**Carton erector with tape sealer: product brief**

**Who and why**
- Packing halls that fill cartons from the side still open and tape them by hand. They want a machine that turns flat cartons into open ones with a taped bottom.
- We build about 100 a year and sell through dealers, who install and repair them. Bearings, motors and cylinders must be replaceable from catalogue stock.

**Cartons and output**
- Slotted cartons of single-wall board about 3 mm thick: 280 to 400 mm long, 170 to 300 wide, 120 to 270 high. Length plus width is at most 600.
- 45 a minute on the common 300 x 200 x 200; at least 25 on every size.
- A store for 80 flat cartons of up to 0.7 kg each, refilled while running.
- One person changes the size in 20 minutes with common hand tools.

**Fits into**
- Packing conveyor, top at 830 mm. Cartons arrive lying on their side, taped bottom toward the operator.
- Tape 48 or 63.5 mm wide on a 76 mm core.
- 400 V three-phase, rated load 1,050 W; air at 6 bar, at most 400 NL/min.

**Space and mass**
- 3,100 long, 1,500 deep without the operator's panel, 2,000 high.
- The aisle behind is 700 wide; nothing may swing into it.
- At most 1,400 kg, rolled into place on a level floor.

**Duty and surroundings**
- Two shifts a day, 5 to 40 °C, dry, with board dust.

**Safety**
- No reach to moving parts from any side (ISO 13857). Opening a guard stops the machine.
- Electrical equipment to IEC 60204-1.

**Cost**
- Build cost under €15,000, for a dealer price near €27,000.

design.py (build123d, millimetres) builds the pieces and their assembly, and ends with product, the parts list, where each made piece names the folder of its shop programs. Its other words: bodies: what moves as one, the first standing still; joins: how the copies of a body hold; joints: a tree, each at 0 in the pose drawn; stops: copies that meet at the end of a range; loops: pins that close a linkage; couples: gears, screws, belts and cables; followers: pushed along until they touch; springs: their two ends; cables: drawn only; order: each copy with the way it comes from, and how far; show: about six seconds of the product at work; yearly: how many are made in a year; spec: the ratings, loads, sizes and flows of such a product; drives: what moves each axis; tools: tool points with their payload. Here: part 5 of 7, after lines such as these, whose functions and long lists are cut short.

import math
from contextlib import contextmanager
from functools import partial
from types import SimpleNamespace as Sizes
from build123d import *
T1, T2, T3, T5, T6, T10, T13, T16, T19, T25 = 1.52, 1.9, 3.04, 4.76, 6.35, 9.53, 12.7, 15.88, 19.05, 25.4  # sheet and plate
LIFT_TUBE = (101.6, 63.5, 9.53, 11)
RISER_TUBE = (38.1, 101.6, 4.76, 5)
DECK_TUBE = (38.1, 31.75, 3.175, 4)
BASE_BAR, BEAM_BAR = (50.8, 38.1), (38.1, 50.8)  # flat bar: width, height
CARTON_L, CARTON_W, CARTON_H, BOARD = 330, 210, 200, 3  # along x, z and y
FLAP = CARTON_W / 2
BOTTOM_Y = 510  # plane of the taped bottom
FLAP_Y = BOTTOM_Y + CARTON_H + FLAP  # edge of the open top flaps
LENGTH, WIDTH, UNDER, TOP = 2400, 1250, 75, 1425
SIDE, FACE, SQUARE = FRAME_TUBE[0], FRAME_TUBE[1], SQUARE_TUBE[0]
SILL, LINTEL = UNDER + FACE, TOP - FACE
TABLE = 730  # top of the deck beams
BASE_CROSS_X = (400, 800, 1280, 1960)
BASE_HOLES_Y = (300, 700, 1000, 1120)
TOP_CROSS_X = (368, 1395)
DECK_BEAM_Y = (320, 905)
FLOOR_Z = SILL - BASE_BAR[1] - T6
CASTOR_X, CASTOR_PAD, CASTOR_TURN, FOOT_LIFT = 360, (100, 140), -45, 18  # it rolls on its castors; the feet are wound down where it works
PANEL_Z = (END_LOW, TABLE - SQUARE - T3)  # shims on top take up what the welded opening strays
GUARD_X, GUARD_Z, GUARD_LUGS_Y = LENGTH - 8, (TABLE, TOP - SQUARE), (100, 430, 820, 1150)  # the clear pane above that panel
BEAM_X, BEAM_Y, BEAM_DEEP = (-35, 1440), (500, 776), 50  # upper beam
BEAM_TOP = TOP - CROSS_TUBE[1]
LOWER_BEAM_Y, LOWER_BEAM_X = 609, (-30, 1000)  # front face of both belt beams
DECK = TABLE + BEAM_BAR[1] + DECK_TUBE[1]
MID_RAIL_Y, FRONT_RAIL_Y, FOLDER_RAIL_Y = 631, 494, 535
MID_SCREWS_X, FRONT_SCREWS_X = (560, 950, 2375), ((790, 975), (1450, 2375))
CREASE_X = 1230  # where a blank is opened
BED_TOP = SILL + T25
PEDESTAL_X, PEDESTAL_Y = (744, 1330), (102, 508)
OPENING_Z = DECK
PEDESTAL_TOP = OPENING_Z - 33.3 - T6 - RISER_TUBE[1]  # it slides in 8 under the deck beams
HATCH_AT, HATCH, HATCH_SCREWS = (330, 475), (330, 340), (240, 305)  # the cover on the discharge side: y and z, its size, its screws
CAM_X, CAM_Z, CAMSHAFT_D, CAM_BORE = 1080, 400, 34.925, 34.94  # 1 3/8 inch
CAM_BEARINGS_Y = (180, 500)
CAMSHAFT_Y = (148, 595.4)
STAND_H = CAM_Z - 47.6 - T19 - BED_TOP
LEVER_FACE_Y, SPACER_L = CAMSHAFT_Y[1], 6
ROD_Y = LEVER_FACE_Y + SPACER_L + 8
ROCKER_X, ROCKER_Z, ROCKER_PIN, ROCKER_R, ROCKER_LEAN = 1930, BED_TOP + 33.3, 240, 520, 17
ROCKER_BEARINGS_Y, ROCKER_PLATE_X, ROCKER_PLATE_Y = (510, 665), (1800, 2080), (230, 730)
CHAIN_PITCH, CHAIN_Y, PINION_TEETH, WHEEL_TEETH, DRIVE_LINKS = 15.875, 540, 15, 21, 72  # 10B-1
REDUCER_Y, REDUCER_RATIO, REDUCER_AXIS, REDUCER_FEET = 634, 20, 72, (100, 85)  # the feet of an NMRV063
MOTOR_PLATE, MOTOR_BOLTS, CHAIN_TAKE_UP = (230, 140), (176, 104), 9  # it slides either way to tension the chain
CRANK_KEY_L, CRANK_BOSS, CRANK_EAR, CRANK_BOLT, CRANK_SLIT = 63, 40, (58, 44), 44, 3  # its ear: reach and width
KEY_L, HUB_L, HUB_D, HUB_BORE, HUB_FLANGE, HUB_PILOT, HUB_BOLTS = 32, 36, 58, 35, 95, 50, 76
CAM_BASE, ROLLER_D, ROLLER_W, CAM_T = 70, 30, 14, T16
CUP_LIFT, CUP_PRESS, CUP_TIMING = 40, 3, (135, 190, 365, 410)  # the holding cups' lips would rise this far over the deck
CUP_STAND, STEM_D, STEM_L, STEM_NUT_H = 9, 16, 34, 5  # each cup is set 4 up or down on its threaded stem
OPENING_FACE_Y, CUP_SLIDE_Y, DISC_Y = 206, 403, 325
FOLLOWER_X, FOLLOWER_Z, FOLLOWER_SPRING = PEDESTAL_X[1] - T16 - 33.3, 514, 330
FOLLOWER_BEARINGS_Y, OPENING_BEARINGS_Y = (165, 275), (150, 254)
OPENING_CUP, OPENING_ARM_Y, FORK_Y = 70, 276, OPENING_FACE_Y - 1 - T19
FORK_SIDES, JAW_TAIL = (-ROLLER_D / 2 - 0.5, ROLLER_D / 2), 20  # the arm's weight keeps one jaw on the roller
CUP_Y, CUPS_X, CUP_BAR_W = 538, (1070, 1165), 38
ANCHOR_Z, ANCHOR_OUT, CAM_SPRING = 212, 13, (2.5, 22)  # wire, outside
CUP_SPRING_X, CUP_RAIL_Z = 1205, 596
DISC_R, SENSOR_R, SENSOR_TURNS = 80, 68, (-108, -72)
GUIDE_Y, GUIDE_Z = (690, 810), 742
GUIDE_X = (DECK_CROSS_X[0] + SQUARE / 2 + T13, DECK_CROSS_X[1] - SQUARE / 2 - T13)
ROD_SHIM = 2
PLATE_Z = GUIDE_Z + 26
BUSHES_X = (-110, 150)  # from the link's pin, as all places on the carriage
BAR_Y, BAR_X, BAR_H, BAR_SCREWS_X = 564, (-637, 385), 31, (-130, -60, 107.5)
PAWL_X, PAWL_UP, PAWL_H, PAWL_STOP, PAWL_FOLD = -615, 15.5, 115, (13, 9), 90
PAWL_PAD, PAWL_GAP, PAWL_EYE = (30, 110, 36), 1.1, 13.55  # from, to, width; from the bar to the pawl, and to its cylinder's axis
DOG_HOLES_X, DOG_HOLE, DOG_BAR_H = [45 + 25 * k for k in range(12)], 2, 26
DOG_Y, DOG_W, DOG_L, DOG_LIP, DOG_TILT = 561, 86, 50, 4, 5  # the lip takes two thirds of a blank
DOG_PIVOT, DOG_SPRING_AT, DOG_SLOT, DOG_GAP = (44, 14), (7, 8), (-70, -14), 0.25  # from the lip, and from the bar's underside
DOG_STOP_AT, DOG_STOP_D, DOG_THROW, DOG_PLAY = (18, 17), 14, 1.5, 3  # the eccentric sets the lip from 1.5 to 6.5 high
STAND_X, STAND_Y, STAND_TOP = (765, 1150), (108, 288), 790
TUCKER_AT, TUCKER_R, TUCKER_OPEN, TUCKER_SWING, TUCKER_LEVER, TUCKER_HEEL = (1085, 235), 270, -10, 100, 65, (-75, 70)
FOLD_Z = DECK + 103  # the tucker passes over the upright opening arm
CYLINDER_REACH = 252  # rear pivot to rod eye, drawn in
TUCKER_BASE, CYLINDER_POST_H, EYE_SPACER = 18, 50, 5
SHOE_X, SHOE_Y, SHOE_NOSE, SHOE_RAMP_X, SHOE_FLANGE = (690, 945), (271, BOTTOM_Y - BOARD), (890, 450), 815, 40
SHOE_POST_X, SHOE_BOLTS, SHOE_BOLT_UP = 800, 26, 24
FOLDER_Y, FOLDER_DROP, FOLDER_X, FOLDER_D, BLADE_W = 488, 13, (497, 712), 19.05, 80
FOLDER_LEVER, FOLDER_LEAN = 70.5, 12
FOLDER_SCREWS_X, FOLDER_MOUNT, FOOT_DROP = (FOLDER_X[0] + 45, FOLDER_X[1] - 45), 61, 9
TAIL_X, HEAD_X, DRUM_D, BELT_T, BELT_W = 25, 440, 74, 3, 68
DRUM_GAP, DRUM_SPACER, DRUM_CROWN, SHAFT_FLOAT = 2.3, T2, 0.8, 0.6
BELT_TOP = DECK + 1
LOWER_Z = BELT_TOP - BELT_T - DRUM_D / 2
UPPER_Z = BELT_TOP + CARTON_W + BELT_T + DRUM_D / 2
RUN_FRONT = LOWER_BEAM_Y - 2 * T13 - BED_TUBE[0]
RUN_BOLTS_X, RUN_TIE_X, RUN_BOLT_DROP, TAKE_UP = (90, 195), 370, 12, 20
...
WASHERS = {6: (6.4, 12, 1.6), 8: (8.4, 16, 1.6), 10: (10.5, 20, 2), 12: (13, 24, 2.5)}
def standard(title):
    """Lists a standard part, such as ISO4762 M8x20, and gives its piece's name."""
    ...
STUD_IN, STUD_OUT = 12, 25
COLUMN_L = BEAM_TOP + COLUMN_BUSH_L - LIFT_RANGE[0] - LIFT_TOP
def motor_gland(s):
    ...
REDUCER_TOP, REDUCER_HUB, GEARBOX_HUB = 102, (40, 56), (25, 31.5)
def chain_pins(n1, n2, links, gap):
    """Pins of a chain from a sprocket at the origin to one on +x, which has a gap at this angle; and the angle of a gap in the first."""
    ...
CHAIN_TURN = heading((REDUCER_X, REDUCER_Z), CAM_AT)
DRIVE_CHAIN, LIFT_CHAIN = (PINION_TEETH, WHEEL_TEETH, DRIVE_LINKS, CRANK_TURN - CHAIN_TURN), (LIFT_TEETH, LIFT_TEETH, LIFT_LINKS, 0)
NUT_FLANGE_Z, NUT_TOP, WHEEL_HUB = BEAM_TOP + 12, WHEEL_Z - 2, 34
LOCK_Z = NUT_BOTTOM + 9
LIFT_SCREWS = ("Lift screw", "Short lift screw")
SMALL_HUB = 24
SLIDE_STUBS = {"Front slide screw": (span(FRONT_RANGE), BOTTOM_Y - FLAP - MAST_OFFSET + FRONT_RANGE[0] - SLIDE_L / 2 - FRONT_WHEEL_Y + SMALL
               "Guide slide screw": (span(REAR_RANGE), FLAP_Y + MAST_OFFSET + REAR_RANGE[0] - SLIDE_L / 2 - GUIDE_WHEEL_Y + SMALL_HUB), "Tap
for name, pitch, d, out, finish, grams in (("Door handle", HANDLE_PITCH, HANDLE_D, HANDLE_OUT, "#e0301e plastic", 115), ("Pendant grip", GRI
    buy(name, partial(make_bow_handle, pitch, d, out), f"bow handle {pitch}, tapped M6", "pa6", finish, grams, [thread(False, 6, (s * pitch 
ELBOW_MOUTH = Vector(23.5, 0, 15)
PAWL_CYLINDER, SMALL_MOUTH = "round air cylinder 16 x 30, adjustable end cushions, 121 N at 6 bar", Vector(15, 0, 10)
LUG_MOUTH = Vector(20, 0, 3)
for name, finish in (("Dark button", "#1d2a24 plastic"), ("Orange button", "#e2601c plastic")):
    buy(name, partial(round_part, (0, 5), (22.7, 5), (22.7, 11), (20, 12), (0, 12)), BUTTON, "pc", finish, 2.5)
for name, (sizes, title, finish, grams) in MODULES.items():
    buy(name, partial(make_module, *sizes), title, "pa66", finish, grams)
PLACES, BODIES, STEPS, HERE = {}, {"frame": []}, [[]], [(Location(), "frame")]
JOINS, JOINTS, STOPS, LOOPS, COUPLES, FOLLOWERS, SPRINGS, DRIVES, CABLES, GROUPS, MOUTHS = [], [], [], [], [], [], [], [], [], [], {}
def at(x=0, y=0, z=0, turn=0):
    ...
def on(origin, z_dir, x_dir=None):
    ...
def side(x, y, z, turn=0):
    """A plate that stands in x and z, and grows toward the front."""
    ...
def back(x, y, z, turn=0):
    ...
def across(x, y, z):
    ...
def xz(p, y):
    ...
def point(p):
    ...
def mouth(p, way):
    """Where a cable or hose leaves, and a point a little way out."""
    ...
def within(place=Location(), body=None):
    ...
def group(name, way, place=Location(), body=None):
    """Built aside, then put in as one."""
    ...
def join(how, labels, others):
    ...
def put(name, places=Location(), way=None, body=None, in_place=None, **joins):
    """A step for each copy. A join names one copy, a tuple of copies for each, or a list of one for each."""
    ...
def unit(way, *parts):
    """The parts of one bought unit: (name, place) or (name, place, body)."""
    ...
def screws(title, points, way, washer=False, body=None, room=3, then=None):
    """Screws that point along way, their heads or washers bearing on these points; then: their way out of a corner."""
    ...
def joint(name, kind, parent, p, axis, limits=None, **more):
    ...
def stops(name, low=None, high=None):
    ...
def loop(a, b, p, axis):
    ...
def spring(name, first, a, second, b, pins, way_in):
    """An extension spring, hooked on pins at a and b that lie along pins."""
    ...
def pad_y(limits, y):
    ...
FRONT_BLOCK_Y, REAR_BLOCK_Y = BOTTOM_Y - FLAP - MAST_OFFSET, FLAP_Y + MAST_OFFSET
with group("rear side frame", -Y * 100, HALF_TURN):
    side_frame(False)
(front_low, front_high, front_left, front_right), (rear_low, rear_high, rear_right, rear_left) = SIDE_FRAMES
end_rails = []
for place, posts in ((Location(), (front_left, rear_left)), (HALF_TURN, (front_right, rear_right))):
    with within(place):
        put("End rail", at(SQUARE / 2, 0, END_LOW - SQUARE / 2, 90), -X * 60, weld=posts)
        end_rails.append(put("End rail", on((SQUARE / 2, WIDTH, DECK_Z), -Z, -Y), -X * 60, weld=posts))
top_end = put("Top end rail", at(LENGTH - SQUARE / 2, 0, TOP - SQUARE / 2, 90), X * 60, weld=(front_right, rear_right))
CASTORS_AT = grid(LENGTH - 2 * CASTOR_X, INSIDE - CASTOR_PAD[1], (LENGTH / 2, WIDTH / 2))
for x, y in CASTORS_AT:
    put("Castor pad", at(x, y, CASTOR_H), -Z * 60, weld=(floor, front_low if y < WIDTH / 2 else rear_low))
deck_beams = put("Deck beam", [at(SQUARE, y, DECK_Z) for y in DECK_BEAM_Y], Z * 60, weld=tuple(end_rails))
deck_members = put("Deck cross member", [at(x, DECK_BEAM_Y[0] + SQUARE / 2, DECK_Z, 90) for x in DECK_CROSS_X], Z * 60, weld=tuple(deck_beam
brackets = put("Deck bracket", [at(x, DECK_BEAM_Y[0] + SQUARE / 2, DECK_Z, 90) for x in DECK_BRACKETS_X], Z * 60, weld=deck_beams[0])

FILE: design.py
STOOLS_AT = [(x, FRONT_RAIL_Y) for xs in FRONT_SCREWS_X for x in xs] + [(MID_SCREWS_X[2], MID_RAIL_Y)] + [(x, FOLDER_RAIL_Y) for x in FRONT_SCREWS_X[0]]
put("Rail stool", [at(x, y, TABLE + SQUARE / 2) for x, y in STOOLS_AT], Z * 20, weld=[brackets[0], deck_members[0], brackets[1], end_rails[1], end_rails[1], brackets[0], deck_members[0]])
put("Lower beam", at(0, LOWER_BEAM_Y + BEAM_BAR[0] / 2, TABLE + SQUARE / 2), Z * 20, weld=(end_rails[0], deck_members[0]))
put("Guide end plate", [across(x, middle(GUIDE_Y), GUIDE_Z) for x in (GUIDE_X[0] - T13, GUIDE_X[1])], Z * 80, weld=deck_members)
put("Short slide pad", at(FRONT_SLIDE_X, pad_y(FRONT_RANGE, FRONT_BLOCK_Y), TABLE), Z * 20, weld=(deck_beams[0], deck_members[1]))
put("Long slide pad", [at(x, pad_y(REAR_RANGE, REAR_BLOCK_Y), TABLE) for x in (REAR_SLIDE_X, GUIDE_SLIDE_X)], Z * 20, weld=deck_beams[1])
put("Short slide pad", side(TAPE_SLIDE_X, DECK_BEAM_Y[0] - SQUARE / 2, pad_y(TAPE_RANGE, TAPE_SLIDE_Z)), -Y * 20, weld=deck_beams[0])
put("Guide rest", at(REST_X, CLAMP_Y, SLIDE_TOP, 90), Z * 20, weld=deck_beams[1])
for z, way, rail in zip(GUARD_Z, (Y, -Y), (end_rails[1], top_end)):
    put("Guard lug", [on((GUARD_X - T5, y, z), X, way) for y in GUARD_LUGS_Y], X * 20, weld=rail)
for y, way, post in ((SIDE, Y, front_left), (WIDTH - SIDE, -Y, rear_left)):
    put("Track lug", [on((T2, y, middle(PANEL_Z) + s * CORNER_SCREWS[1] / 2), X, way.cross(X)) for s in (-1, 1)], -X * 20, weld=post)
top_members = put("Top cross member", [at(x, 0, TOP - SIDE / 2, 90) for x in TOP_CROSS_X], Z * 50, weld=(front_high, rear_high))
put("Stop pad", [at(TOP_CROSS_X[1], GATE_Y, TOP), at(LENGTH - SQUARE / 2, BACK_STOP_Y, TOP)], Z * 20, weld=[top_members[1], top_end])
upper_beam = put("Upper beam", at(0, middle(BEAM_Y), BEAM_TOP), -Z * 20, weld=tuple(top_members))
put("Upper beam cap", across(BEAM_X[0] - T3, middle(BEAM_Y), BEAM_TOP), -X * 20, weld=upper_beam)
SWIVEL_TURN = -90
BASE_SOCKET = at(*ARM_AT, TOP - SWIVEL_L, SWIVEL_TURN)
base_socket = put("Swivel socket", BASE_SOCKET, Z * 60, weld=(front_high, top_members[1]))

for x, y in CASTORS_AT:
    with within(at(x, y, CASTOR_H)):
        fork = at(turn=CASTOR_TURN + 45 * (y > WIDTH / 2))
        twins = [fork * side(CASTOR_TRAIL, s * CASTOR_TWIN, CASTOR_D / 2 - CASTOR_H) for s in (-1, 1)]
        unit(-Z * 20, ("Castor plate",), ("Castor fork", fork), *[(piece, wheel) for wheel in twins for piece in ("Castor wheel", "Castor tread")])
        for p in grid(CASTOR_HY, CASTOR_HX):
            screws("ISO4017 M8x12", [(*p, -3)], Z, then=X * 2 * p[0])
for x, y in grid(LENGTH - FACE, WIDTH - SIDE, (LENGTH / 2, WIDTH / 2)):
    with group("foot", -Z * 62, at(x, y, FOOT_LIFT)):
        unit(None, ("Foot stud",), ("Foot base",))
        put(standard("ISO4032 M16"), at(z=UNDER - NUTS[16] - FOOT_LIFT), Z * 76)


# ---- main drive
def pillow_block(size, place, body, way):
    s = UCP204 if size == "204" else UCP207
    unit(way, (f"Pillow block {size}", place), (f"Insert ring {size}", place, body))
    with within(place, body):
        m, length, y = s.grub
        screws(f"ISO4026 M{m}x{length}", [(0, y, s.high + s.bore / 2 + length)], -Z)


def bolt_down(s, place, title):
    with within(place):
        screws(title, [(x * s.bolts / 2, 0, s.foot) for x in (-1, 1)], -Z, washer=True)


def lever(name, place, way, boss, bore, t):
    """A lever on its shaft, locked by the set screw in its boss."""
    label = put(name, place, way)
    with within(place):
        length = {28: 16, 25: 12}[boss]
        screws(f"ISO4026 M8x{length}", [(-bore / 2 - length, 0, t / 2)], X)
    return label


def sprocket(name, place, way, bore, length, then=None):
    label = put(name, place, way)
    with within(place):
        screws(f"ISO4026 M8x{length}", [(-bore / 2 - length, 0, 15)], X, room=20, then=then)
    return label


def gearmotor(size, s, case, wheel, box, hand, output, rotor, way):
    """In the case's frame; box: where the terminal box points."""
    motor = on((-s.reach, hand * s.worm, 0), X, box.cross(X))
    parts = unit(way, (case,), (wheel[0], at(turn=wheel[1]), output), (f"{size} motor", motor), (f"{size} fan cowl", motor), (f"{size} rotor", motor, rotor), *[(f"{size} brake", motor)] * (s.brake > 0))
    joint(rotor, "hinge", HERE[-1][1], (0, hand * s.worm, 0), X)
    COUPLES.append({"follows": rotor, "drive": output, "ratio": REDUCER_RATIO if size == "Main" else BELT_RATIO, "between": [parts[4], parts[1]], "unit": True})
    with within(motor):
        MOUTHS[rotor] = mouth(motor_gland(s), X)
    return [parts[2], parts[4]]


def cam_follower(place, t, body, roller):
    """On the face, which is z = 0, of a lever t thick."""
    with within(place):
        parts = unit(Z * 30, ("Follower stud", Location(), body), ("Follower roller", Location(), roller))
        put("Follower nut", on((0, 0, -t), -Z), -Z * 16, body)
        joint(roller, "hinge", body, (0, 0, 8), Z)
    return parts[1]


def suction_cup(p, way, fitting="Cup fitting", cup="Suction cup"):
    """Locked by two nuts in a bar whose underside is at p; way: where its elbow points."""
    with within(Pos(Vector(p))):
        with group("cup", Z * 40, at(z=T16 + CUP_STAND)):
            parts = unit(None, (fitting,), (cup,))
            put("Stem nut", at(z=-CUP_STAND), -Z * 35)
        put("Stem nut", at(z=-STEM_NUT_H), -Z * 12)
        put("Elbow", on((0, 0, T16 + CUP_STAND - STEM_L), -Z, way), -Z * 10)
        MOUTHS.setdefault("cups", []).append(Vector(point(way * ELBOW_MOUTH.X + Z * (T16 + CUP_STAND - STEM_L - ELBOW_MOUTH.Z))))
    return parts[0]


def tie_rod_between(name, body, a, b, y, first, second, face, bolts, way):
    """A rod with its rod ends from pin a of body first to pin b of second; face: the way from the rod to the levers."""
    for p, owner in ((a, first), (b, second)):
        put("Pin spacer", on(xz(p, y) + face * 8, face), -face * 10, owner)
    along, length = (xz(b, y) - xz(a, y)).normalized(), math.dist(a, b)
    with group(body, way, on(xz(a, y), along, Y.cross(along)), body):
        put(name)
        for place, owner in ((on((0, 0, 0), -Z, -X), first), (at(z=length), second)):
            with group("rod end", Z * 20, place):
                unit(None, ("Rod end",), ("Rod end ball", Location(), owner))
                put(standard("ISO4035 M12"), at(z=-ROD_INSET), -Z * 20)
    for p, owner, title in zip((a, b), (first, second), bolts):
        screws(title, [xz(p, y) - face * 8], face, body=owner, then=-Z * 110 if owner == "carriage" else None)
    joint(body, "hinge", first, xz(a, y), Y)


CAM_BLOCKS = [at(CAM_X, y, CAM_Z - UCP207.high) for y in CAM_BEARINGS_Y]
FOLLOWER_BLOCKS = [on((PEDESTAL_X[1] - T16, y, FOLLOWER_Z), -X, Z) for y in FOLLOWER_BEARINGS_Y]
OPENING_BLOCKS = [at(CREASE_X, y, OPENING_Z - UCP204.high) for y in OPENING_BEARINGS_Y]
ROCKER_BLOCKS = [at(ROCKER_X, y, BED_TOP) for y in ROCKER_BEARINGS_Y]
ANCHORS = ((FOLLOWER_SPRING_AT[0], OPENING_FACE_Y), (CUP_SPRING_X, CUP_SLIDE_Y))
RAIL_Y, SENSOR_Y = CUP_SLIDE_Y - RAIL_H, DISC_Y - 28
LEVER_SHAFT_L = LEVER_SHAFT_PROFILE[-1][1]
cams = {}
with group("drive bed", -Y * 800):
    bed = put("Drive bed", at(z=SILL))
    stands = put("Bearing stand", [side(CAM_X, y + T19 / 2, BED_TOP) for y in CAM_BEARINGS_Y], Z * 20, weld=bed)
    put("Bearing seat", [at(CAM_X, y, BED_TOP + STAND_H) for y in CAM_BEARINGS_Y], Z * 20, weld=stands)
    put("Anchor lug", [side(x, y + T13, BED_TOP) for x, y in ANCHORS], Z * 20, weld=bed)
    put("Sensor stand", side(CAM_X, SENSOR_Y, BED_TOP), Z * 20, weld=bed)
    put("Pedestal wall", across(PEDESTAL_X[0], 0, BED_TOP), Z * 20, weld=bed)
    put("Bearing wall", across(PEDESTAL_X[1] - T16, 0, BED_TOP), Z * 20, weld=bed)
    put("Pedestal hatch", across(PEDESTAL_X[0] - T2, *HATCH_AT), -X * 20)
    screws("ISO7380 M6x12", [(PEDESTAL_X[0] - T2, *p) for p in grid(*HATCH_SCREWS, HATCH_AT)], X)
    put("Spring anchor", [side(x, y, ANCHOR_Z) for x, y in ANCHORS], -Y * 15)
    SENSORS_AT = [polar(SENSOR_R, a, CAM_AT) for a in SENSOR_TURNS]
    put("Timing switch", [on(xz(p, DISC_Y - 2), Y) for p in SENSORS_AT], Y * 55)
    put("Sensor nut", [on(xz(p, SENSOR_Y), Y) for p in SENSORS_AT], Y * 30)
    put("Sensor nut", [on(xz(p, SENSOR_Y - T6), -Y) for p in SENSORS_AT], -Y * 25)
    with group("camshaft", Z * 320):
        with within(back(CAM_X, CAMSHAFT_Y[0], CAM_Z, CRANK_TURN), "camshaft"):
            camshaft = put("Camshaft")
            put(f"Key 10x{KEY_L}", [at(z=z) for z, _ in CAMSHAFT_KEYS[:3]], X * 12)
        for k, name, t, way in ((1, "Timing disc", T3, -Y * 230), (0, "Opening cam", CAM_T, -Y * 140), (2, "Cup cam", CAM_T, Y * 200)):
            hub = back(CAM_X, HUBS_Y[k], CAM_Z, CRANK_TURN)
            with group("hub", way, body="camshaft"):
                put("Cam hub", hub)
                cams[name] = put(name, side(CAM_X, HUBS_Y[k], CAM_Z, 90 - PHASE), -Y * 20)
                with within(hub):
                    screws("ISO4762 M8x12" if t == T3 else "ISO4762 M8x30", [(*p, -t) for p in HUB_SCREWS], Z, washer=t != T3)
            with within(hub, "camshaft"):
                screws("ISO4026 M8x10", [(-CAMSHAFT_D / 2 - 10, 0, 25)], X)
        for place, way in zip(CAM_BLOCKS, (-Y * 60, Y * 125)):
            pillow_block("207", place, "camshaft", way)
        with within(back(CAM_X, CAMSHAFT_Y[0], CAM_Z, CRANK_TURN), "camshaft"):
            put(f"Key 10x{CRANK_KEY_L}", at(z=CAMSHAFT_KEYS[3][0]), X * 12)
        with within(body="camshaft"):
            wheel = sprocket("Camshaft sprocket", back(CAM_X, CHAIN_Y, CAM_Z, CRANK_TURN), Y * 65, CAMSHAFT_D, 16)
            with within(side(CAM_X, LEVER_FACE_Y, CAM_Z, CRANK_TURN)):
                put("Crank", way=-Z * 30, clamp=camshaft)
                screws("ISO4762 M10x40", [(-CRANK_BOLT, CRANK_EAR[1] / 2, T25 / 2)], -Y)
    joint("camshaft", "hinge", "frame", xz(CAM_AT, CAM_BEARINGS_Y[0]), Y)
    for place in CAM_BLOCKS:
        with within(place):
            seats = [Vector(s * UCP207.bolts / 2, 0, UCP207.foot) for s in (-1, 1)]
            put("Heavy washer", [Pos(p) for p in seats], Z * 8)
            screws("ISO4017 M12x40", [p + Z * 5 for p in seats], -Z)
    PINION_TURN = CHAIN_TURN + chain_pins(*DRIVE_CHAIN)[1]
    joint("reducer output", "hinge", "frame", (REDUCER_X, REDUCER_Y, REDUCER_Z), Y)
    put("Motor plate", at(REDUCER_X, REDUCER_Y, BED_TOP), Z * 20)
    screws("ISO4017 M10x30", [(*p, BED_TOP + T13) for p in grid(*MOTOR_BOLTS, (REDUCER_X, REDUCER_Y))], -Z, washer=True)
    with group("main gearmotor", Z * 200):
        with within(side(REDUCER_X, REDUCER_Y, REDUCER_Z)):
            main_motor = gearmotor("Main", MOTOR_80, "Reducer case", ("Reducer wheel", PINION_TURN), Y, 1, "reducer output", "main rotor", None)
        with within(body="reducer output"):
            pinion = sprocket("Drive sprocket", back(REDUCER_X, CHAIN_Y, REDUCER_Z, PINION_TURN), -Y * 35, 25, 16)
    for x, y in grid(*REDUCER_FEET):
        screws("ISO4017 M8x20", [(REDUCER_X + x, REDUCER_Y + y, BED_TOP + T13 + 8)], -Z, then=X * x / 2)
    chain = put("Drive chain", side(REDUCER_X, CHAIN_Y, REDUCER_Z, CHAIN_TURN), in_place="wound")  # laid round its sprockets and closed with a connecting link
    COUPLES.insert(0, {"follows": "reducer output", "drive": "camshaft", "between": [pinion, wheel], "belt": chain})
    DRIVES.append({"joint": "camshaft", "by": main_motor, "rated": 110, "peak": 200, "speed": 300, "brake": True})
    with within(at(REDUCER_X, REDUCER_Y, REDUCER_Z + REDUCER_TOP)):
        put("Chain guard", way=Z * 90)
        screws("ISO7380 M8x20", [(*p, T2) for p in GUARD_BOLTS], -Z)
        put(standard("ISO4032 M8"), [on((*p, -8), -Z, X) for p in GUARD_BOLTS], [-Z * 12, -Y * 30])
    with group("bell crank", Z * 200):
        with within(body="bell crank"):
            put("Lever shaft", back(FOLLOWER_X, middle(FOLLOWER_BEARINGS_Y) - LEVER_SHAFT_L / 2, FOLLOWER_Z))
            lever("Bell crank", side(FOLLOWER_X, OPENING_FACE_Y + T19, FOLLOWER_Z, FOLLOWER_TURN), -Y * 110, 25, SHAFT_D, T19)
            roller = cam_follower(on(xz(FOLLOWER_ROLLER_AT, OPENING_FACE_Y + T19), Y), T19, "bell crank", "opening roller")
            fork_roller = cam_follower(on(xz(FORK_PIN_AT, OPENING_FACE_Y), -Y), T19, "bell crank", "fork roller")
            put("Spring anchor", side(FOLLOWER_SPRING_AT[0], OPENING_FACE_Y, FOLLOWER_SPRING_AT[1]), -Y * 15)
        for place, way in zip(FOLLOWER_BLOCKS, (-Y * 70, Y * 70)):
            pillow_block("204", place, "bell crank", way)
    joint("bell crank", "hinge", "frame", xz(FOLLOWER_AT, OPENING_FACE_Y), Y, (0, FOLLOWER_SWING + 0.1))
    FOLLOWERS.append({"joint": "bell crank", "between": [roller, cams["Opening cam"]], "toward": -1})
    for place in FOLLOWER_BLOCKS:
        bolt_down(UCP204, place, "ISO4017 M10x30")
    with group("pedestal top", Z * 250):
        top = put("Pedestal top", at(z=PEDESTAL_TOP - T13))
        put("Rail bracket", side(CAM_X, RAIL_Y, CUP_RAIL_Z), -Z * 20, weld=top)
        put("Riser", [at(CREASE_X, y, PEDESTAL_TOP + RISER_TUBE[1] / 2) for y in OPENING_BEARINGS_Y], Z * 20, weld=top)
        stand = put("Tucker stand", at(z=STAND_TOP), Z * 20, weld=top)
        put("Tucker post", at(*TUCKER_AT, STAND_TOP), Z * 20, weld=stand)
        put("Cylinder post", at(*TUCKER_CYLINDER_AT, STAND_TOP), Z * 20, weld=stand)
        put("Shoe post", side(SHOE_POST_X, SHOE_Y[0], STAND_TOP), Z * 20, weld=stand)
        rail = on((CAM_X, RAIL_Y, CUP_RAIL_Z), Y, Z)
        put("Profile rail", rail, Y * 20)
        screws("ISO4762 M5x20", [(CAM_X, RAIL_Y + 9, z) for z in RAIL_SCREWS_Z], -Y)
        put("Rail carriage", rail * at(-CUP_LIFT / 2), -Z * 90, "cup slide")
    screws("ISO10642 M8x25", [(*p, PEDESTAL_TOP) for p in TOP_SCREWS], -Z)
screws("ISO4017 M10x40", [(*p, BED_TOP) for p in BED_BOLTS], -Z, washer=True)

put("Riser shim", [place * at(z=-T6) for place in OPENING_BLOCKS], Z * 10)
with group("opening shaft", Vector(-polar(60, OPENING_TURN)[0], 0, -polar(60, OPENING_TURN)[1])):
    with within(body="opening arm"):
        with within(back(CREASE_X, OPENING_SHAFT_Y[0], OPENING_Z, OPENING_TURN)):
            put("Opening shaft")
            put("Key 6x16", at(z=OPENING_KEYS[0][0]), X * 10)
        with within(side(CREASE_X, FORK_Y + T19, OPENING_Z, OPENING_TURN)):
            with group("fork", Z * 85):
                hub = put("Fork hub")
                jaws = [put("Fork jaw", side(0, y, 0), way * 10, weld=hub) for y, way in ((FORK_SIDES[0], -Y), (FORK_SIDES[1] + T10, Y))]
            screws("ISO4026 M8x12", [(-SHAFT_D / 2 - 12, 0, T19 / 2)], X)
    for place, way in zip(OPENING_BLOCKS, (-Y * 50, Y * 70)):
        pillow_block("204", place, "opening arm", way)
    with within(body="opening arm"):
        with within(back(CREASE_X, OPENING_SHAFT_Y[0], OPENING_Z, OPENING_TURN)):
            put("Key 6x16", at(z=OPENING_KEYS[1][0]), X * 10)
        place = side(CREASE_X, OPENING_SHAFT_Y[1], OPENING_Z, OPENING_TURN)
        OPENING_BAR_AT = Vector(CREASE_X + OPENING_CUP, CUP_Y, OPENING_BAR_Z)
        with group("opening arm", Y * 25):
            arm = put("Opening arm", place)
            put("Opening bar", Pos(OPENING_BAR_AT), Y * 20, weld=arm)
            opening_cup = suction_cup(OPENING_BAR_AT, -Y, "Flat cup fitting", "Flat cup")
        with within(place):
            screws("ISO4026 M8x12", [(-SHAFT_D / 2 - 12, 0, T19 / 2)], X)
for place in OPENING_BLOCKS:
    put("Nut bar", place * at(z=-T6 - RISER_TUBE[2] - T13), X * 135)
    bolt_down(UCP204, place, "ISO4017 M10x40")
joint("opening arm", "hinge", "frame", xz(OPENING_AT, OPENING_FACE_Y), -Y, (0, 91))
FOLLOWERS.append({"joint": "opening arm", "between": [jaws[1], fork_roller], "toward": -1})

with group("cup slide", [Z * 20, Y * 150, Z * 330], body="cup slide"):
    slide = put("Cup slide", side(CAM_X, CUP_SLIDE_Y + T13, CUP_ROLLER_Z))
    put("Cup bar", at(z=CUP_BAR_Z), Z * 20, weld=slide)
    roller = cam_follower(on((CAM_X, CUP_SLIDE_Y + T13, CUP_ROLLER_Z), Y), T13, "cup slide", "cup roller")
    put("Spring anchor", side(CUP_SPRING_X, CUP_SLIDE_Y, FOLLOWER_SPRING_AT[1]), -Y * 15)
    for x in CUPS_X:
        suction_cup((x, CUP_Y, CUP_BAR_Z), (X - Y).normalized())
screws("ISO4762 M5x18", [xz(p, CUP_SLIDE_Y + T13) for p in grid(RAIL_BY, RAIL_BX, (CAM_X, CUP_RAIL_Z - CUP_LIFT / 2))], -Y, body="cup slide")
joint("cup slide", "slide", "frame", (CAM_X, CUP_SLIDE_Y, CUP_RAIL_Z), Z, (0, CUP_LIFT))
FOLLOWERS.append({"joint": "cup slide", "between": [roller, cams["Cup cam"]], "toward": -1})
for (x, y), body in zip(ANCHORS, ("bell crank", "cup slide")):
    spring("Cam spring", "frame", (x, y - ANCHOR_OUT, ANCHOR_Z), body, (x, y - ANCHOR_OUT, FOLLOWER_SPRING_AT[1]), Y, -Y * 22)


# ---- rocker and carriage
def earth_screw(name, place, then=None):
    """In a tapped face, which is z = 0; the lug points along x."""
    with within(place):
        put("Earth lug", way=[Z * 80, then] if then else Z * 10)
        screws("ISO4017 M6x8", [(0, 0, 1.5)], -Z, room=70 if then else 3, then=then)
        MOUTHS[name] = mouth(LUG_MOUTH, X)

def feed_dog():
    """From the lip and the bar's underside; z = 0 is the bar's rear face."""
    face = -T13 - DOG_GAP - T6
    put("Dog carrier", at(z=-T13), -Z * 20)
    screws("ISO4762 M8x30", [(x - DOG_X, DOG_BAR_H / 2, -T13) for x in DOG_HOLES_X[DOG_HOLE:DOG_HOLE + 2]], Z, washer=True)
    seat = Vector(*DOG_SPRING_AT, -T13 / 2)
    SPRINGS.append({"copy": put("Dog spring", on(seat, Y), Y * 25), "from": ["carriage", point(seat)], "to": ["dog", point(seat + Y * DOG_SPRING_L)]})
    with group("dog", Y * 40, body="dog"):
        arm = put("Dog lever", at(z=face))
        put("Feed dog", on((*DOG_ROOT, BAR_BACK - DOG_Y), Vector(*polar(1, 90 - DOG_TILT)), Vector(*polar(1, -DOG_TILT))), Y * 10, weld=arm)
        put("Flanged bush 8", on((*DOG_PIVOT, face), -Z), -Z * 10, press=arm)
    put("Shoulder screw 8x8", on((*DOG_PIVOT, -T13), -Z), -Z * 24)
    eccentric = put("Dog eccentric", on((*DOG_STOP_AT, -T13), -Z, X), -Z * 12)
    screws("ISO7380 M6x20", [(*DOG_SETTER_AT, -T13 - DOG_ECCENTRIC_PROFILE[-1][1])], Z)
    joint("dog", "hinge", "carriage", (*DOG_PIVOT, face), Z, (0, DOG_DUCK))
    stops("dog", (arm, eccentric), (arm, eccentric))


def pusher_pawl(bar):
    """From its pivot; z = 0 is the bar's rear face."""
    s, face = SMALL_CYLINDER, -PAWL_GAP - T6
    pin, pivot = Vector(*PAWL_PIN, -PAWL_EYE), Vector(*PAWL_CYLINDER_AT, -PAWL_EYE)
    stop = put("Stop pin 6x24", at(*PAWL_STOP, -8), -Z * 20, press=bar)
    with group("pawl", -Z * 20, body="pawl"):
        pawl = put("Pusher pawl", at(z=face))
        put("Pawl pad", on((-10, 0, face + T6 / 2), -X, Y), -X * 10, weld=pawl)
        put("Flanged bush 10", at(z=-PAWL_GAP), Z * 12, press=pawl)
    put("Shoulder screw 10x10", on((0, 0, 0), -Z), -Z * 26)
    put(standard("ISO7089 M6"), on((*PAWL_PIN, face), -Z), -Z * 6, "pawl")
    put("Pawl sleeve", on((*PAWL_CYLINDER_AT, 0), -Z), -Z * 10)
    with group("cylinder", -Z * 30):
        with within(on(pivot - X * s.pivot, -X, Z), "pawl cylinder"):
            parts = unit(None, ("Pawl cylinder",), ("Pawl piston", at(z=s.stroke), "pawl piston"))
            put("Small elbow", [on((0, s.cap / 2, port), Y, -Z) for port in s.ports], Y * 8)
            MOUTHS["pawl"] = [mouth((0, s.cap / 2 + SMALL_MOUTH.Z, port - SMALL_MOUTH.X), -Z) for port in s.ports]
        eye = on(pin, -X, -Y)
        put("Small rod nut", eye * at(z=-s.eye - s.nut), -X * 20, "pawl piston")
        unit(-X * 20, ("Small eye", eye, "pawl piston"), ("Small eye ball", eye, "pawl"))
    put("Shoulder screw 6x20", on((*PAWL_CYLINDER_AT, 0), -Z), -Z * 32)
    screws("ISO7380 M6x16", [pin - Z * 4.5], Z, body="pawl")
    joint("pawl", "hinge", "carriage", (0, 0, face), Z, (0, PAWL_FOLD))
    joint("pawl cylinder", "hinge", "carriage", pivot, Z, (-4, 4))
    joint("pawl piston", "slide", "pawl cylinder", pivot, -X, (-s.stroke, 0))
    loop("pawl piston", "pawl", pin, Z)
    stops("pawl", (pawl, stop))
    DRIVES.append({"joint": "pawl", "by": parts, "rated": 1.3, "peak": 1.8, "speed": 900})


earth_screw("frame earth", at(*FRAME_EARTH_AT, FLOOR_Z + T6, 180), -Y * 450)
with group("rocker plate", [Z * 5, -Y * 760]):
    put("Rocker plate", at(z=SILL))
    put("Valve manifold", at(*MANIFOLD_AT, BED_TOP), Z * 20)
    screws("ISO4762 M5x16", [(MANIFOLD_AT[0], MANIFOLD_AT[1] + s * MANIFOLD_SCREWS / 2, BED_TOP + 6) for s in (-1, 1)], -Z)
    put("Ejector", [at(*p, BED_TOP) for p in EJECTORS_AT], Z * 20)
    screws("ISO4762 M5x12", [(x + s * EJECTOR_SCREWS / 2, y, BED_TOP + 4) for x, y in EJECTORS_AT for s in (-1, 1)], -Z)
screws("ISO4017 M10x40", [(BASE_CROSS_X[3], y, BED_TOP) for y in BASE_HOLES_Y[:2]], -Z, washer=True)
with group("rocker", Z * 40):
    with within(body="rocker"):
        put("Lever shaft", back(ROCKER_X, middle(ROCKER_BEARINGS_Y) - LEVER_SHAFT_L / 2, ROCKER_Z))
        lever("Rocker", side(ROCKER_X, LEVER_FACE_Y, ROCKER_Z, 90 - ROCKER_LEAN), -Y * 115, 28, SHAFT_D, T19)
    for place, way in zip(ROCKER_BLOCKS, (-Y * 45, Y * 45)):
        pillow_block("204", place, "rocker", way)
for place in ROCKER_BLOCKS:
    bolt_down(UCP204, place, "ISO4017 M10x30")
joint("rocker", "hinge", "frame", xz(ROCKER_AT, LEVER_FACE_Y), Y, (-64, 30))
BAR_Z, BAR_BACK = PLATE_Z + T10, BAR_Y + T19
with group("carriage", Z * 90):
    with within(at(CARRIAGE_X), "carriage"):
        plate = put("Carriage plate", at(z=PLATE_Z))
        put("Carriage lug", side(0, LEVER_FACE_Y, GUIDE_Z), -Z * 20, weld=plate)
        put("Ball bush block", [on((x, y, PLATE_Z), -Z, Y) for x in BUSHES_X for y in GUIDE_Y], -Z * 20)
        screws("ISO4762 M8x25", [(*p, BAR_Z) for p in BUSH_SCREWS], -Z)
        bar = put("Pusher bar", side(0, BAR_BACK, BAR_Z), Z * 20)
        screws("ISO4762 M8x20", [(x, BAR_Y + T19 / 2, PLATE_Z) for x in BAR_SCREWS_X], Z)
        with within(side(DOG_X, BAR_BACK, BAR_Z)):
            feed_dog()
        with within(side(PAWL_X, BAR_BACK, BAR_Z + PAWL_UP)):
            pusher_pawl(bar)
    rods = put("Carriage guide rod", [across(GUIDE_X[0] + ROD_SHIM, y, GUIDE_Z) for y in GUIDE_Y], -X * 950)
    put("Bumper", [across(CARRIAGE_ENDS[0] + BUSHES_X[0] - 54, y, GUIDE_Z) for y in GUIDE_Y], -X * 140, press=rods)
    put("Bumper", [across(GUIDE_X[1] - 15.5, y, GUIDE_Z) for y in GUIDE_Y], X * 20, press=rods)
    put("Rod shim", [across(GUIDE_X[0], y, GUIDE_Z) for y in GUIDE_Y], -X * 10)
    for x, way in ((GUIDE_X[0] - T13, X), (GUIDE_X[1] + T13, -X)):
        screws("ISO4017 M10x30", [(x, y, GUIDE_Z) for y in GUIDE_Y], way)
joint("carriage", "slide", "frame", (CARRIAGE_X, GUIDE_Y[0], GUIDE_Z), X, (CARRIAGE_ENDS[0] - CARRIAGE_X - 5.5, CARRIAGE_ENDS[1] - CARRIAGE_X + 5.7))
tie_rod_between("Connecting rod", "connecting rod", CRANK_PIN_AT, ROCKER_PIN_AT, ROD_Y, "camshaft", "rocker", -Y, ("ISO4762 M12x45", "ISO4762 M12x40"), Y * 200)
loop("connecting rod", "rocker", xz(ROCKER_PIN_AT, ROD_Y), Y)
tie_rod_between("Carriage rod", "carriage rod", ROCKER_TIP_AT, (CARRIAGE_X, GUIDE_Z), ROD_Y, "rocker", "carriage", -Y, ["ISO4762 M12x40"] * 2, [Y * 20, -X * 120])
loop("carriage rod", "carriage", (CARRIAGE_X, ROD_Y, GUIDE_Z), Y)


def lay_rail(name, y, xs, way=Z * 20):
    put(name, at(0, y, DECK - DECK_TUBE[1] / 2), way)
    put(standard("ISO4762 M6x12"), [at(x, y, DECK - DECK_TUBE[1] + DECK_TUBE[2]) for x in xs], Z * 45)


lay_rail("Middle deck rail", MID_RAIL_Y, MID_SCREWS_X)
lay_rail("Opening deck rail", FRONT_RAIL_Y, FRONT_SCREWS_X[0])
lay_rail("Magazine deck rail", FRONT_RAIL_Y, FRONT_SCREWS_X[1])
put("Station guide", at(0, BOTTOM_Y - FLAP - GUIDE_PLAY, STAND_TOP), Z * 60)
screws("ISO4762 M8x12", [(*p, STAND_TOP + T3) for p in STATION_SCREWS], -Z, washer=True)


# ---- tucker, shoe and folders
def air_cylinder(name, parent, pivot, pin, z, up, ports, newton_metres, speed):
    """From pivot to the pin of lever name, in the plane z; up: the way that its screws come from."""
    along = (Vector(*pin) - Vector(*pivot)).normalized()
    place = on(Vector(*pivot, z) + along * CYLINDER_PIVOT, along, Z * ports)
    put("Eye spacer", on(Vector(*pin, z) - up * 7, -up), up * 8, name)
    with group("cylinder", up * 30):
        with within(place, f"{name} cylinder"):
            parts = unit(None, ("Cylinder",), ("Piston rod", Location(), f"{name} piston"))
            put("Elbow", [on((0, 15, port), Y, -Z) for port in CYLINDER_PORTS], Y * 8)
            MOUTHS[name] = [mouth((0, 15 + ELBOW_MOUTH.Z, port - ELBOW_MOUTH.X), -Z) for port in CYLINDER_PORTS]
        eye = on((*pin, z), along, Z.cross(along))
        put("Rod nut", eye * at(z=-ROD_EYE_L - ROD_NUT_H), along * 25, f"{name} piston")
        unit(along * 25, ("Rod eye", eye, f"{name} piston"), ("Rod eye ball", eye, name))
    put("Shoulder screw 8x16", on(Vector(*pivot, z) - up * 8.1, up), up * 30)
    screws("ISO4762 M10x30", [Vector(*pin, z) + up * 7], -up, body=name)
    joint(f"{name} cylinder", "hinge", parent, (*pivot, z), Z, (-12, 12))
    joint(f"{name} piston", "slide", f"{name} cylinder", (*pivot, z), along, (0, CYLINDER_STROKE))
    loop(f"{name} piston", name, (*pin, z), Z)
    DRIVES.append({"joint": name, "by": parts, "rated": newton_metres, "peak": round(1.4 * newton_metres), "speed": speed})


HUB_Z, CYLINDER_Z = STAND_TOP + TUCKER_BASE, STAND_TOP + CYLINDER_POST_H + 8.1
with within(at(*TUCKER_AT)):
    with group("tucker", Z * 150, body="tucker"):
        hub = put("Tucker hub", at(z=HUB_Z))
        put("Tucker lever", at(z=CYLINDER_Z - 7 - EYE_SPACER - T13, turn=270 - TUCKER_SWING / 2), -Z * 35, weld=hub)
        tucker = put("Tucker arm", at(z=FOLD_Z - T6 / 2, turn=TUCKER_OPEN), Z * 20, weld=hub)
        put("Wrapped bush 25", at(z=HUB_Z), -Z * 30, press=hub)
        put("Wrapped bush 25", at(z=HUB_Z + TUCKER_HUB_L - 25), Z * 30, press=hub)
    put("Retaining washer", at(z=STAND_TOP + TUCKER_POST_L), Z * 10)
    screws("ISO7380 M8x16", [(0, 0, STAND_TOP + TUCKER_POST_L + 3)], -Z)
    joint("tucker", "hinge", "frame", (0, 0, FOLD_Z), Z, (0, TUCKER_SWING))
    air_cylinder("tucker", "frame", (TUCKER_PIN[0] - CYLINDER_REACH, TUCKER_PIN[1]), TUCKER_PIN, CYLINDER_Z, Z, 1, 9, 500)


def folder(name, parent, z, away, foot_drop):
    """away: the way from the carton to its shaft."""
    hand = (-Y).cross(away).X
    frame = on((0, FOLDER_Y, z), X * hand, -Y)
    plate = lambda x0, x1: at(z=min(hand * x0, hand * x1))
    foot_z = z + away.Z * (FOLDER_MOUNT - FOLDER_DROP - foot_drop)
    (x0, x1), x = FOLDER_X, Z * hand
    with group(name, [-Y * 4, X * 12] + ([Z * 400, -Y * 600] if away.Z < 0 else [-Z * 10]), body=parent):
        foot = put("Folder foot", side(middle(FOLDER_X), LOWER_BEAM_Y, foot_z, 90 + 90 * away.Z))
        with within(frame):
            cheeks = [put(piece, plate(a, a + T10), X * 20, weld=foot) for piece, a in (("Folder cheek", x0 - T10), ("Folder mast", x1))]
            put("Cylinder boss", on(Vector(*FOLDER_CYLINDER_AT) + x * x1, -x), -x * 20, weld=cheeks[1])
            for cheek_label, a, way in zip(cheeks, (x0, x1), (x, -x)):
                put("Flanged bush 10", on(x * a, way), way * 12, press=cheek_label)
            with group("folder blade", X * 40, body=name):
                shaft = put("Folder shaft", on(x * (x0 + 1.2), x))
                put("Folder blade", on(x * (x0 + 1.2) + Y * (-FOLDER_D / 2 - T3 * (hand < 0)), Y * hand, x) * at(z=-T3), -Y * 20, weld=shaft)
                put("Folder lever", plate(x1 - 2.5 - T13, x1 - 2.5) * at(turn=45 - FOLDER_LEAN), x * 15, weld=shaft)
            for a, way in ((x0 + 1.2, -x), (x1 - 1.2, x)):
                put("Shoulder screw 10x12", on(x * a, way), way * 28, name)
            joint(name, "hinge", parent, x * x0, -Z, (0, 90))
            air_cylinder(name, parent, FOLDER_CYLINDER_AT, FOLDER_PIN, hand * (x1 - 2.5 - T13 - EYE_SPACER - 7), -x, 1, 10, 600)
    screws("ISO4762 M8x20", [(a, LOWER_BEAM_Y - T10, foot_z) for a in FOLDER_SCREWS_X], Y, body=parent, then=Z * 190)


# ---- belt runs; z = 0 is the inner face of the rear plate, and y is up
def bearing(place, way, inner, outer, **joins):
    rings = unit(way, ("Bearing inner ring", place, inner), ("Bearing outer ring", place, outer))
    for how, other in joins.items():
        join(how, rings[1:], other)


def belt_run(name, parent, z, hand):
    head, tail, rotor = f"{name} belt", f"{name} tail drum", f"{name} belt rotor"
    with group(f"{name} run", [Z * 2, Y * 260] if hand < 0 else Z * 60, side(0, LOWER_BEAM_Y - T13, z), parent):
        rear = put("Rear run plate", at(z=-T13))
        bearing(at(HEAD_X, 0, -9), Z * 12, head, parent, press=rear)
        put("Belt bed", on((0, 0, RUN_GAP / 2), Y, X), Z * 20)
        with group("head drum", Z * 12, at(HEAD_X), head):
            shaft = put("Head shaft")
            drum = put("Head drum", at(z=DRUM_GAP), -Z * 90, press=shaft)
        with group("tail drum", Z * 15, at(TAIL_X)):
            idler = put("Tail drum", at(z=DRUM_GAP), body=tail)
            bearing(at(z=DRUM_GAP), -Z * 12, parent, tail, press=idler)
            put("Tail axle", way=Z * 95)
            bearing(at(z=RUN_GAP - TAIL_SHOULDER), Z * 28, parent, tail, press=idler)
            put("Drum spacer", at(z=DRUM_GAP - DRUM_SPACER), -Z * 18)
            put("Drum spacer", at(z=RUN_GAP - DRUM_GAP), Z * 18)
        belt = put("Belt", at(z=RUN_GAP / 2), Z * 160)
        joint(head, "hinge", parent, (HEAD_X, 0, 0), Z * -hand)
        joint(tail, "hinge", parent, (TAIL_X, 0, 0), Z * -hand)
        with group("front run plate", Z * 105, at(z=RUN_GAP)):
            front = put("Front run plate")
            bearing(at(HEAD_X), -Z * 12, head, parent, press=front)
            put("Stud", [at(*p, T13 - STUD_IN) for p in GEARBOX_SCREWS], Z * 15)
            put("Gearbox ring", at(HEAD_X, 0, T13), Z * 30)
            with within(at(HEAD_X, 0, T13 + GEARBOX_OUT, -90 * hand)):
                motor = gearmotor("Belt", MOTOR_56, f"{name.capitalize()} gearbox case", ("Gearbox wheel", 90 * hand), Z, hand, head, rotor, Z * 20)
            for x, y in GEARBOX_SCREWS:
                put(standard("ISO4032 M6"), at(x, y, T13 + GEARBOX_RING + GEARBOX_FLANGE), [Z * 12, X * (x - HEAD_X)])
        screws("ISO4762 M8x100", [(RUN_TIE_X, 0, RUN_GAP + T13)], -Z)
        put("Take-up screw", [on((TAIL_X + TAKE_UP - 60, 0, a), -X) for a in (-T13 / 2, RUN_GAP + T13 / 2)], -X * 63)
    screws("ISO4762 M8x110", [(x, RUN_FRONT, z - RUN_BOLT_DROP) for x in RUN_BOLTS_X], Y, body=parent)
    COUPLES.append({"follows": tail, "drive": head, "between": [idler, drum], "belt": belt})
    DRIVES.append({"joint": head, "by": motor, "rated": 2.7, "peak": 4.5, "speed": 1600})


belt_run("lower", "frame", LOWER_Z, -1)
folder("lower folder", "frame", DECK - FOLDER_DROP, -Z, 0)
lay_rail("Folder deck rail", FOLDER_RAIL_Y, FRONT_SCREWS_X[0], [Z * 60, Y * 780])
put("Flap shoe", at(z=SEAM_Z - T2 / 2), Z * 160)
screws("ISO4762 M8x25", [(x, SHOE_Y[0] + T2, SHOE_BOLT_Z) for x in SHOE_SCREWS_X], -Y, washer=True)
put(standard("ISO7089 M8"), [side(x, SHOE_Y[0] - T10, SHOE_BOLT_Z) for x in SHOE_SCREWS_X], -Y * 16)
put(standard("ISO4032 M8"), [side(x, SHOE_Y[0] - T10 - WASHERS[8][2], SHOE_BOLT_Z) for x in SHOE_SCREWS_X], -Y * 16)

# ---- lift of the upper run
nuts, wheels = [], []
for x, body in zip(SCREWS_X, ("lift wheel", "second nut")):
    with within(at(x, LIFT_Y)):
        if body == "lift wheel":
            unit(Z * 20, ("Thrust race", at(z=BEAM_TOP)), ("Thrust washer", at(z=BEAM_TOP), body))
        else:
            put("Thrust ring", at(z=BEAM_TOP), Z * 20)
        with within(body=body):
            nuts.append(put("Lift nut", way=Z * 80))
            wheels.append(sprocket("Lift sprocket", at(z=LIFT_CHAIN_Z), -Z * 60, 35, 12, -Z * 90))
chain = put("Lift chain", at(SCREWS_X[0], LIFT_Y, LIFT_CHAIN_Z), in_place="wound")  # closed with a connecting link
for x, s in SLIPPERS:
    with within(at(x, LIFT_Y + s * SLIPPER_OUT, BEAM_TOP - T6 - SLIPPER_H)):
        put("Chain slipper", way=-Z * 50)
        screws("ISO4762 M8x60", [(0, 0, SLIPPER_H + T6)], -Z, washer=True)
        put(standard("ISO7089 M8"), on((0, 0, -4), -Z), -Z * 20)
        put(standard("ISO4032 M8"), on((0, 0, -4 - WASHERS[8][2]), -Z), -Z * 20)
column_bushes = put("Column bush", [at(x, LIFT_Y, BEAM_TOP) for x in COLUMNS_X], Z * 20)
screws("ISO4762 M6x16", [(x + u, LIFT_Y + v, BEAM_TOP + 10) for x in COLUMNS_X for u, v in SOCKET_SCREWS], -Z)
with group("lift beam", [-X * 1400], body="lift"):
    beam = put("Lift beam", at(0, LIFT_Y, LIFT_Z + LIFT_TUBE[1] / 2))
    put("Lift beam cap", across(LIFT_X[0], LIFT_Y, LIFT_Z + LIFT_TUBE[1] / 2), -X * 20, weld=beam)
    sockets = put("Column socket", [at(x, LIFT_Y, LIFT_TOP) for x in SCREWS_X + COLUMNS_X], Z * 20)
    screws("ISO4762 M6x16", [(x + u, LIFT_Y + v, LIFT_TOP + 8) for x in SCREWS_X + COLUMNS_X for u, v in SOCKET_SCREWS], -Z)
    put("Photo eye", on((EXIT_EYE_X, LIFT_Y, LIFT_TOP - 30), -Z), Z * 35)
    put("Sensor nut", at(EXIT_EYE_X, LIFT_Y, LIFT_TOP), Z * 25)
    put("Junction box", at(JUNCTION_X, LIFT_Y, LIFT_TOP), Z * 20)
    screws("ISO4762 M6x12", [(JUNCTION_X + s * 52, LIFT_Y, LIFT_TOP + 4) for s in (-1, 1)], -Z)
    earth_screw("lift earth", at(JUNCTION_X + LIFT_EARTH, LIFT_Y, LIFT_TOP, 180))
with within(body="lift"):
    lift_screws = [put(name, at(x, LIFT_Y, LIFT_TOP), Z * 370) for name, x in zip(LIFT_SCREWS, SCREWS_X)]
    put("Lift column", [at(x, LIFT_Y, LIFT_TOP) for x in COLUMNS_X], Z * 370)
    put(standard("ISO2338 6x40"), [back(x, LIFT_Y - 20, LIFT_TOP + SOCKET_PIN_Z) for x in SCREWS_X + COLUMNS_X], -Y * 45, press=sockets)
    caps = put("Stop washer", [at(x, LIFT_Y, LIFT_TOP + COLUMN_L) for x in COLUMNS_X], Z * 10)
    screws("ISO7380 M8x20", [(x, LIFT_Y, LIFT_TOP + COLUMN_L + 4) for x in COLUMNS_X], -Z)
with within(at(SCREWS_X[0], LIFT_Y, NUT_TOP - WHEEL_HUB), "lift wheel"):
    put("Lock lever", on((12.3, 0, LOCK_Z - NUT_TOP + WHEEL_HUB), X, -Z), [X * 10, -Z * 60, -Y * 100, -X * 200])
    put("Lift handwheel", way=Z * 140)
    screws("ISO4026 M8x10", [(-27.5, 0, 12)], X)
joint("lift wheel", "hinge", "frame", (SCREWS_X[0], LIFT_Y, BEAM_TOP), -Z, [72 * v for v in LIFT_RANGE], after={"tape lift wheel": TAPE_RANGE[0] * 90}, holds_by=[nuts[0], lift_screws[0]])
joint("second nut", "hinge", "frame", (SCREWS_X[1], LIFT_Y, BEAM_TOP), -Z)
joint("lift", "slide", "frame", (COLUMNS_X[0], LIFT_Y, BEAM_TOP), Z, LIFT_RANGE)
stops("lift", (caps[0], column_bushes[0]), (sockets[0], nuts[0]))
COUPLES += [{"follows": "lift", "drive": "lift wheel", "ratio": 5 / 360, "between": [lift_screws[0], nuts[0]], "unit": True},
            {"follows": "second nut", "drive": "lift wheel", "between": wheels[::-1], "belt": chain}]
belt_run("upper", "lift", UPPER_Z, 1)
folder("upper folder", "lift", BELT_TOP + CARTON_W + 2 + FOLDER_DROP, Z, FOOT_DROP)


# ---- setting slides; the block's middle is the origin, and it runs along y
def setting_slide(name, screw, place, limits, hand, **more):
    """hand: the end of y at which the handwheel is. The side guide's screw goes in last, through the lower run."""
    ends_y = {-1: limits[0] - (SLIDE_L + END_T) / 2, 1: limits[1] + (SLIDE_L + END_T) / 2}
    travel, stub = SLIDE_STUBS[screw]
    wheel, near, ends, late = f"{name} wheel", ends_y[hand] - hand * (END_T / 2 + 1.1), {}, stub > 200

    def end(s):
        with group("slide end", Y * s * 20):
            ends[s] = put("Slide end", at(y=ends_y[s]))
            put("Flanged bush 12", back(0, ends_y[s] - s * END_T / 2, 0) if s < 0 else side(0, ends_y[s] - END_T / 2, 0), -Y * s * 15, press=ends[s])
        screws("ISO4762 M8x35", [(a * SLIDE_RODS, ends_y[s] + s * END_T / 2, 0) for a in (-1, 1)], -Y * s)

    def finish():
        lead = put(screw, on((0, near, 0), -Y * hand), -Y * hand * (travel + SLIDE_L + stub), wheel)
        end(-hand)
        handwheel(wheel, near + hand * (stub - SMALL_HUB), hand)
        return lead

    with group(name, Z * 100, place):
        with within(body=name):
            slider = put("Slide block")
            put("Wrapped bush 50", [back(s * SLIDE_RODS, -25, 0) for s in (-1, 1)], -Y * 65, press=slider)
            nut = put("Slide nut", back(0, 0, 0), -Y * 60)
            screws("ISO4026 M6x8", [(0, 0, -12.5 - 8)], Z)
        put("Short guide rod" if travel < 200 else "Long guide rod", [back(s * SLIDE_RODS, ends_y[-1] + END_T / 2, 0) for s in (-1, 1)], -Y * (limits[1] + SLIDE_L + 5))
        end(hand)
        lead = None if late else finish()
    with within(place):
        lead = lead or finish()
        screws("ISO4762 M8x55", [(s * SLIDE_BOLTS, y, SLIDE_H - SLIDE_AXIS) for y in ends_y.values() for s in (-1, 1)], -Z, room=45)
        joint(wheel, "hinge", "frame", (0, near, 0), -Y, [90 * v for v in limits], holds_by=[nut, lead], **more)
        joint(name, "slide", "frame", (0, 0, 0), Y, limits)
    stops(name, (slider, ends[-1]), (slider, ends[1]))
    COUPLES.append({"follows": name, "drive": wheel, "ratio": 4 / 360, "between": [nut, lead], "unit": True})


def handwheel(body, y, hand):
    with within(on((0, y, 0), Y * hand, -Z), body):
        unit(Z * 28, ("Handwheel",), ("Handwheel hub",))
        screws("ISO4026 M6x8", [(-13.98, 0, 6)], X)


setting_slide("front plate", "Front slide screw", at(FRONT_SLIDE_X, FRONT_BLOCK_Y, SLIDE_Z), FRONT_RANGE, -1)
setting_slide("rear plate", "Rear slide screw", at(REAR_SLIDE_X, REAR_BLOCK_Y, SLIDE_Z), REAR_RANGE, 1)
setting_slide("side guide", "Guide slide screw", at(GUIDE_SLIDE_X, REAR_BLOCK_Y, SLIDE_Z), REAR_RANGE, -1)
setting_slide("tape lift", "Tape slide screw", side(TAPE_SLIDE_X, TAPE_SLIDE_Y, TAPE_SLIDE_Z), TAPE_RANGE, 1, after={"lift wheel": LIFT_RANGE[1] * 72})
with within(at(0, FLAP_Y + GUIDE_PLAY, SLIDE_TOP), "side guide"):
    with group("guide", [Z * 10, -X * 1400]):
        guide = put("Side guide")
        put("Guide ledge", at(z=DECK - LEDGE_DROP - T3 - SLIDE_TOP), -Y * 20, weld=guide)
    screws("ISO7380 M6x16", [(GUIDE_SLIDE_X + x, MAST_OFFSET - GUIDE_PLAY + y, T3) for x, y in SLIDE_HOLES], -Z)
    put("Nut plate", at(REST_X, CLAMP_OUT, -T3 - T6), Y * 450)
    put(standard("ISO7089 M8"), at(REST_X, CLAMP_OUT, T3), Z * 6)
    put("Clamp knob", at(REST_X, CLAMP_OUT, T3 + WASHERS[8][2]), [Z * 24, Y * 60])
for body, x, y, face, turn in (("front plate", FRONT_SLIDE_X, FRONT_BLOCK_Y, BOTTOM_Y - FLAP, 0), ("rear plate", REAR_SLIDE_X, REAR_BLOCK_Y, FLAP_Y, 180)):
    with group("magazine side", [Z * 30, -X * 60, Z * 700], body=body):
        foot = put("Mast foot", at(x, y, SLIDE_TOP))
        mast = put("Magazine mast", on((x, y, MAST_Z), X, Z), Z * 20, weld=foot)
        ribs = put("Magazine rib", [Location((x - FRONT_SLIDE_X, y, z), (turn, 0, 0)) for z in HOUSING_SCREWS_Z], -X * 20, weld=mast)
        sheet = put(f"{body.split()[0].capitalize()} magazine plate", at(middle(MAGAZINE_X), face, DECK, turn), Y * (-20 if turn else 20), weld=(mast, *ribs))
        if not turn:
            with within(back(MAGAZINE_EYE[0], face, MAGAZINE_EYE[1])):
                put("Eye pad", at(z=-T2 - T10), -Z * 15, weld=sheet)
                put("Photo eye", at(z=-2), -Z * 15)
                put("Sensor nut", on((0, 0, -T2 - T10), -Z), -Z * 45)
    out, bar_z = 1 if turn else -1, HOUSING_SCREWS_Z[0] - (SQUARE + DECK_TUBE[1]) / 2
    screws("ISO4762 M6x25", [(x + u, y + v, MAST_Z) for u, v in SLIDE_HOLES], -Z, body=body, room=10, then=Y * out * 150)
    with group("feed guide", [-Z * 5, Y * out * 200], body=body):
        bar = put("Feed guide bar", Location((x - FRONT_SLIDE_X, face + out * FEED_BAR_OUT, bar_z), (turn, 0, 0)))
        put("Feed guide", at(middle(FEED_GUIDE_X), face + out * GUIDE_PLAY, DECK - LEDGE_DROP, turn), -Y * out * 20, weld=bar)
    screws("ISO4762 M8x45", [(x - FRONT_SLIDE_X + a, y, bar_z - DECK_TUBE[1] / 2) for a in FEED_BOLTS_X], Z, washer=True, body=body)
with within(body="front plate"):
    RIB_FACE = FRONT_BLOCK_Y - SQUARE / 2
    put("Magazine housing", back(middle(MAGAZINE_X), RIB_FACE - HOUSING_DEEP, middle(HOUSING_Z)), -Y * 40)
    screws("ISO7380 M6x10", [(x, RIB_FACE - T2, z) for x in HOUSING_SCREWS_X for z in HOUSING_SCREWS_Z], Y)
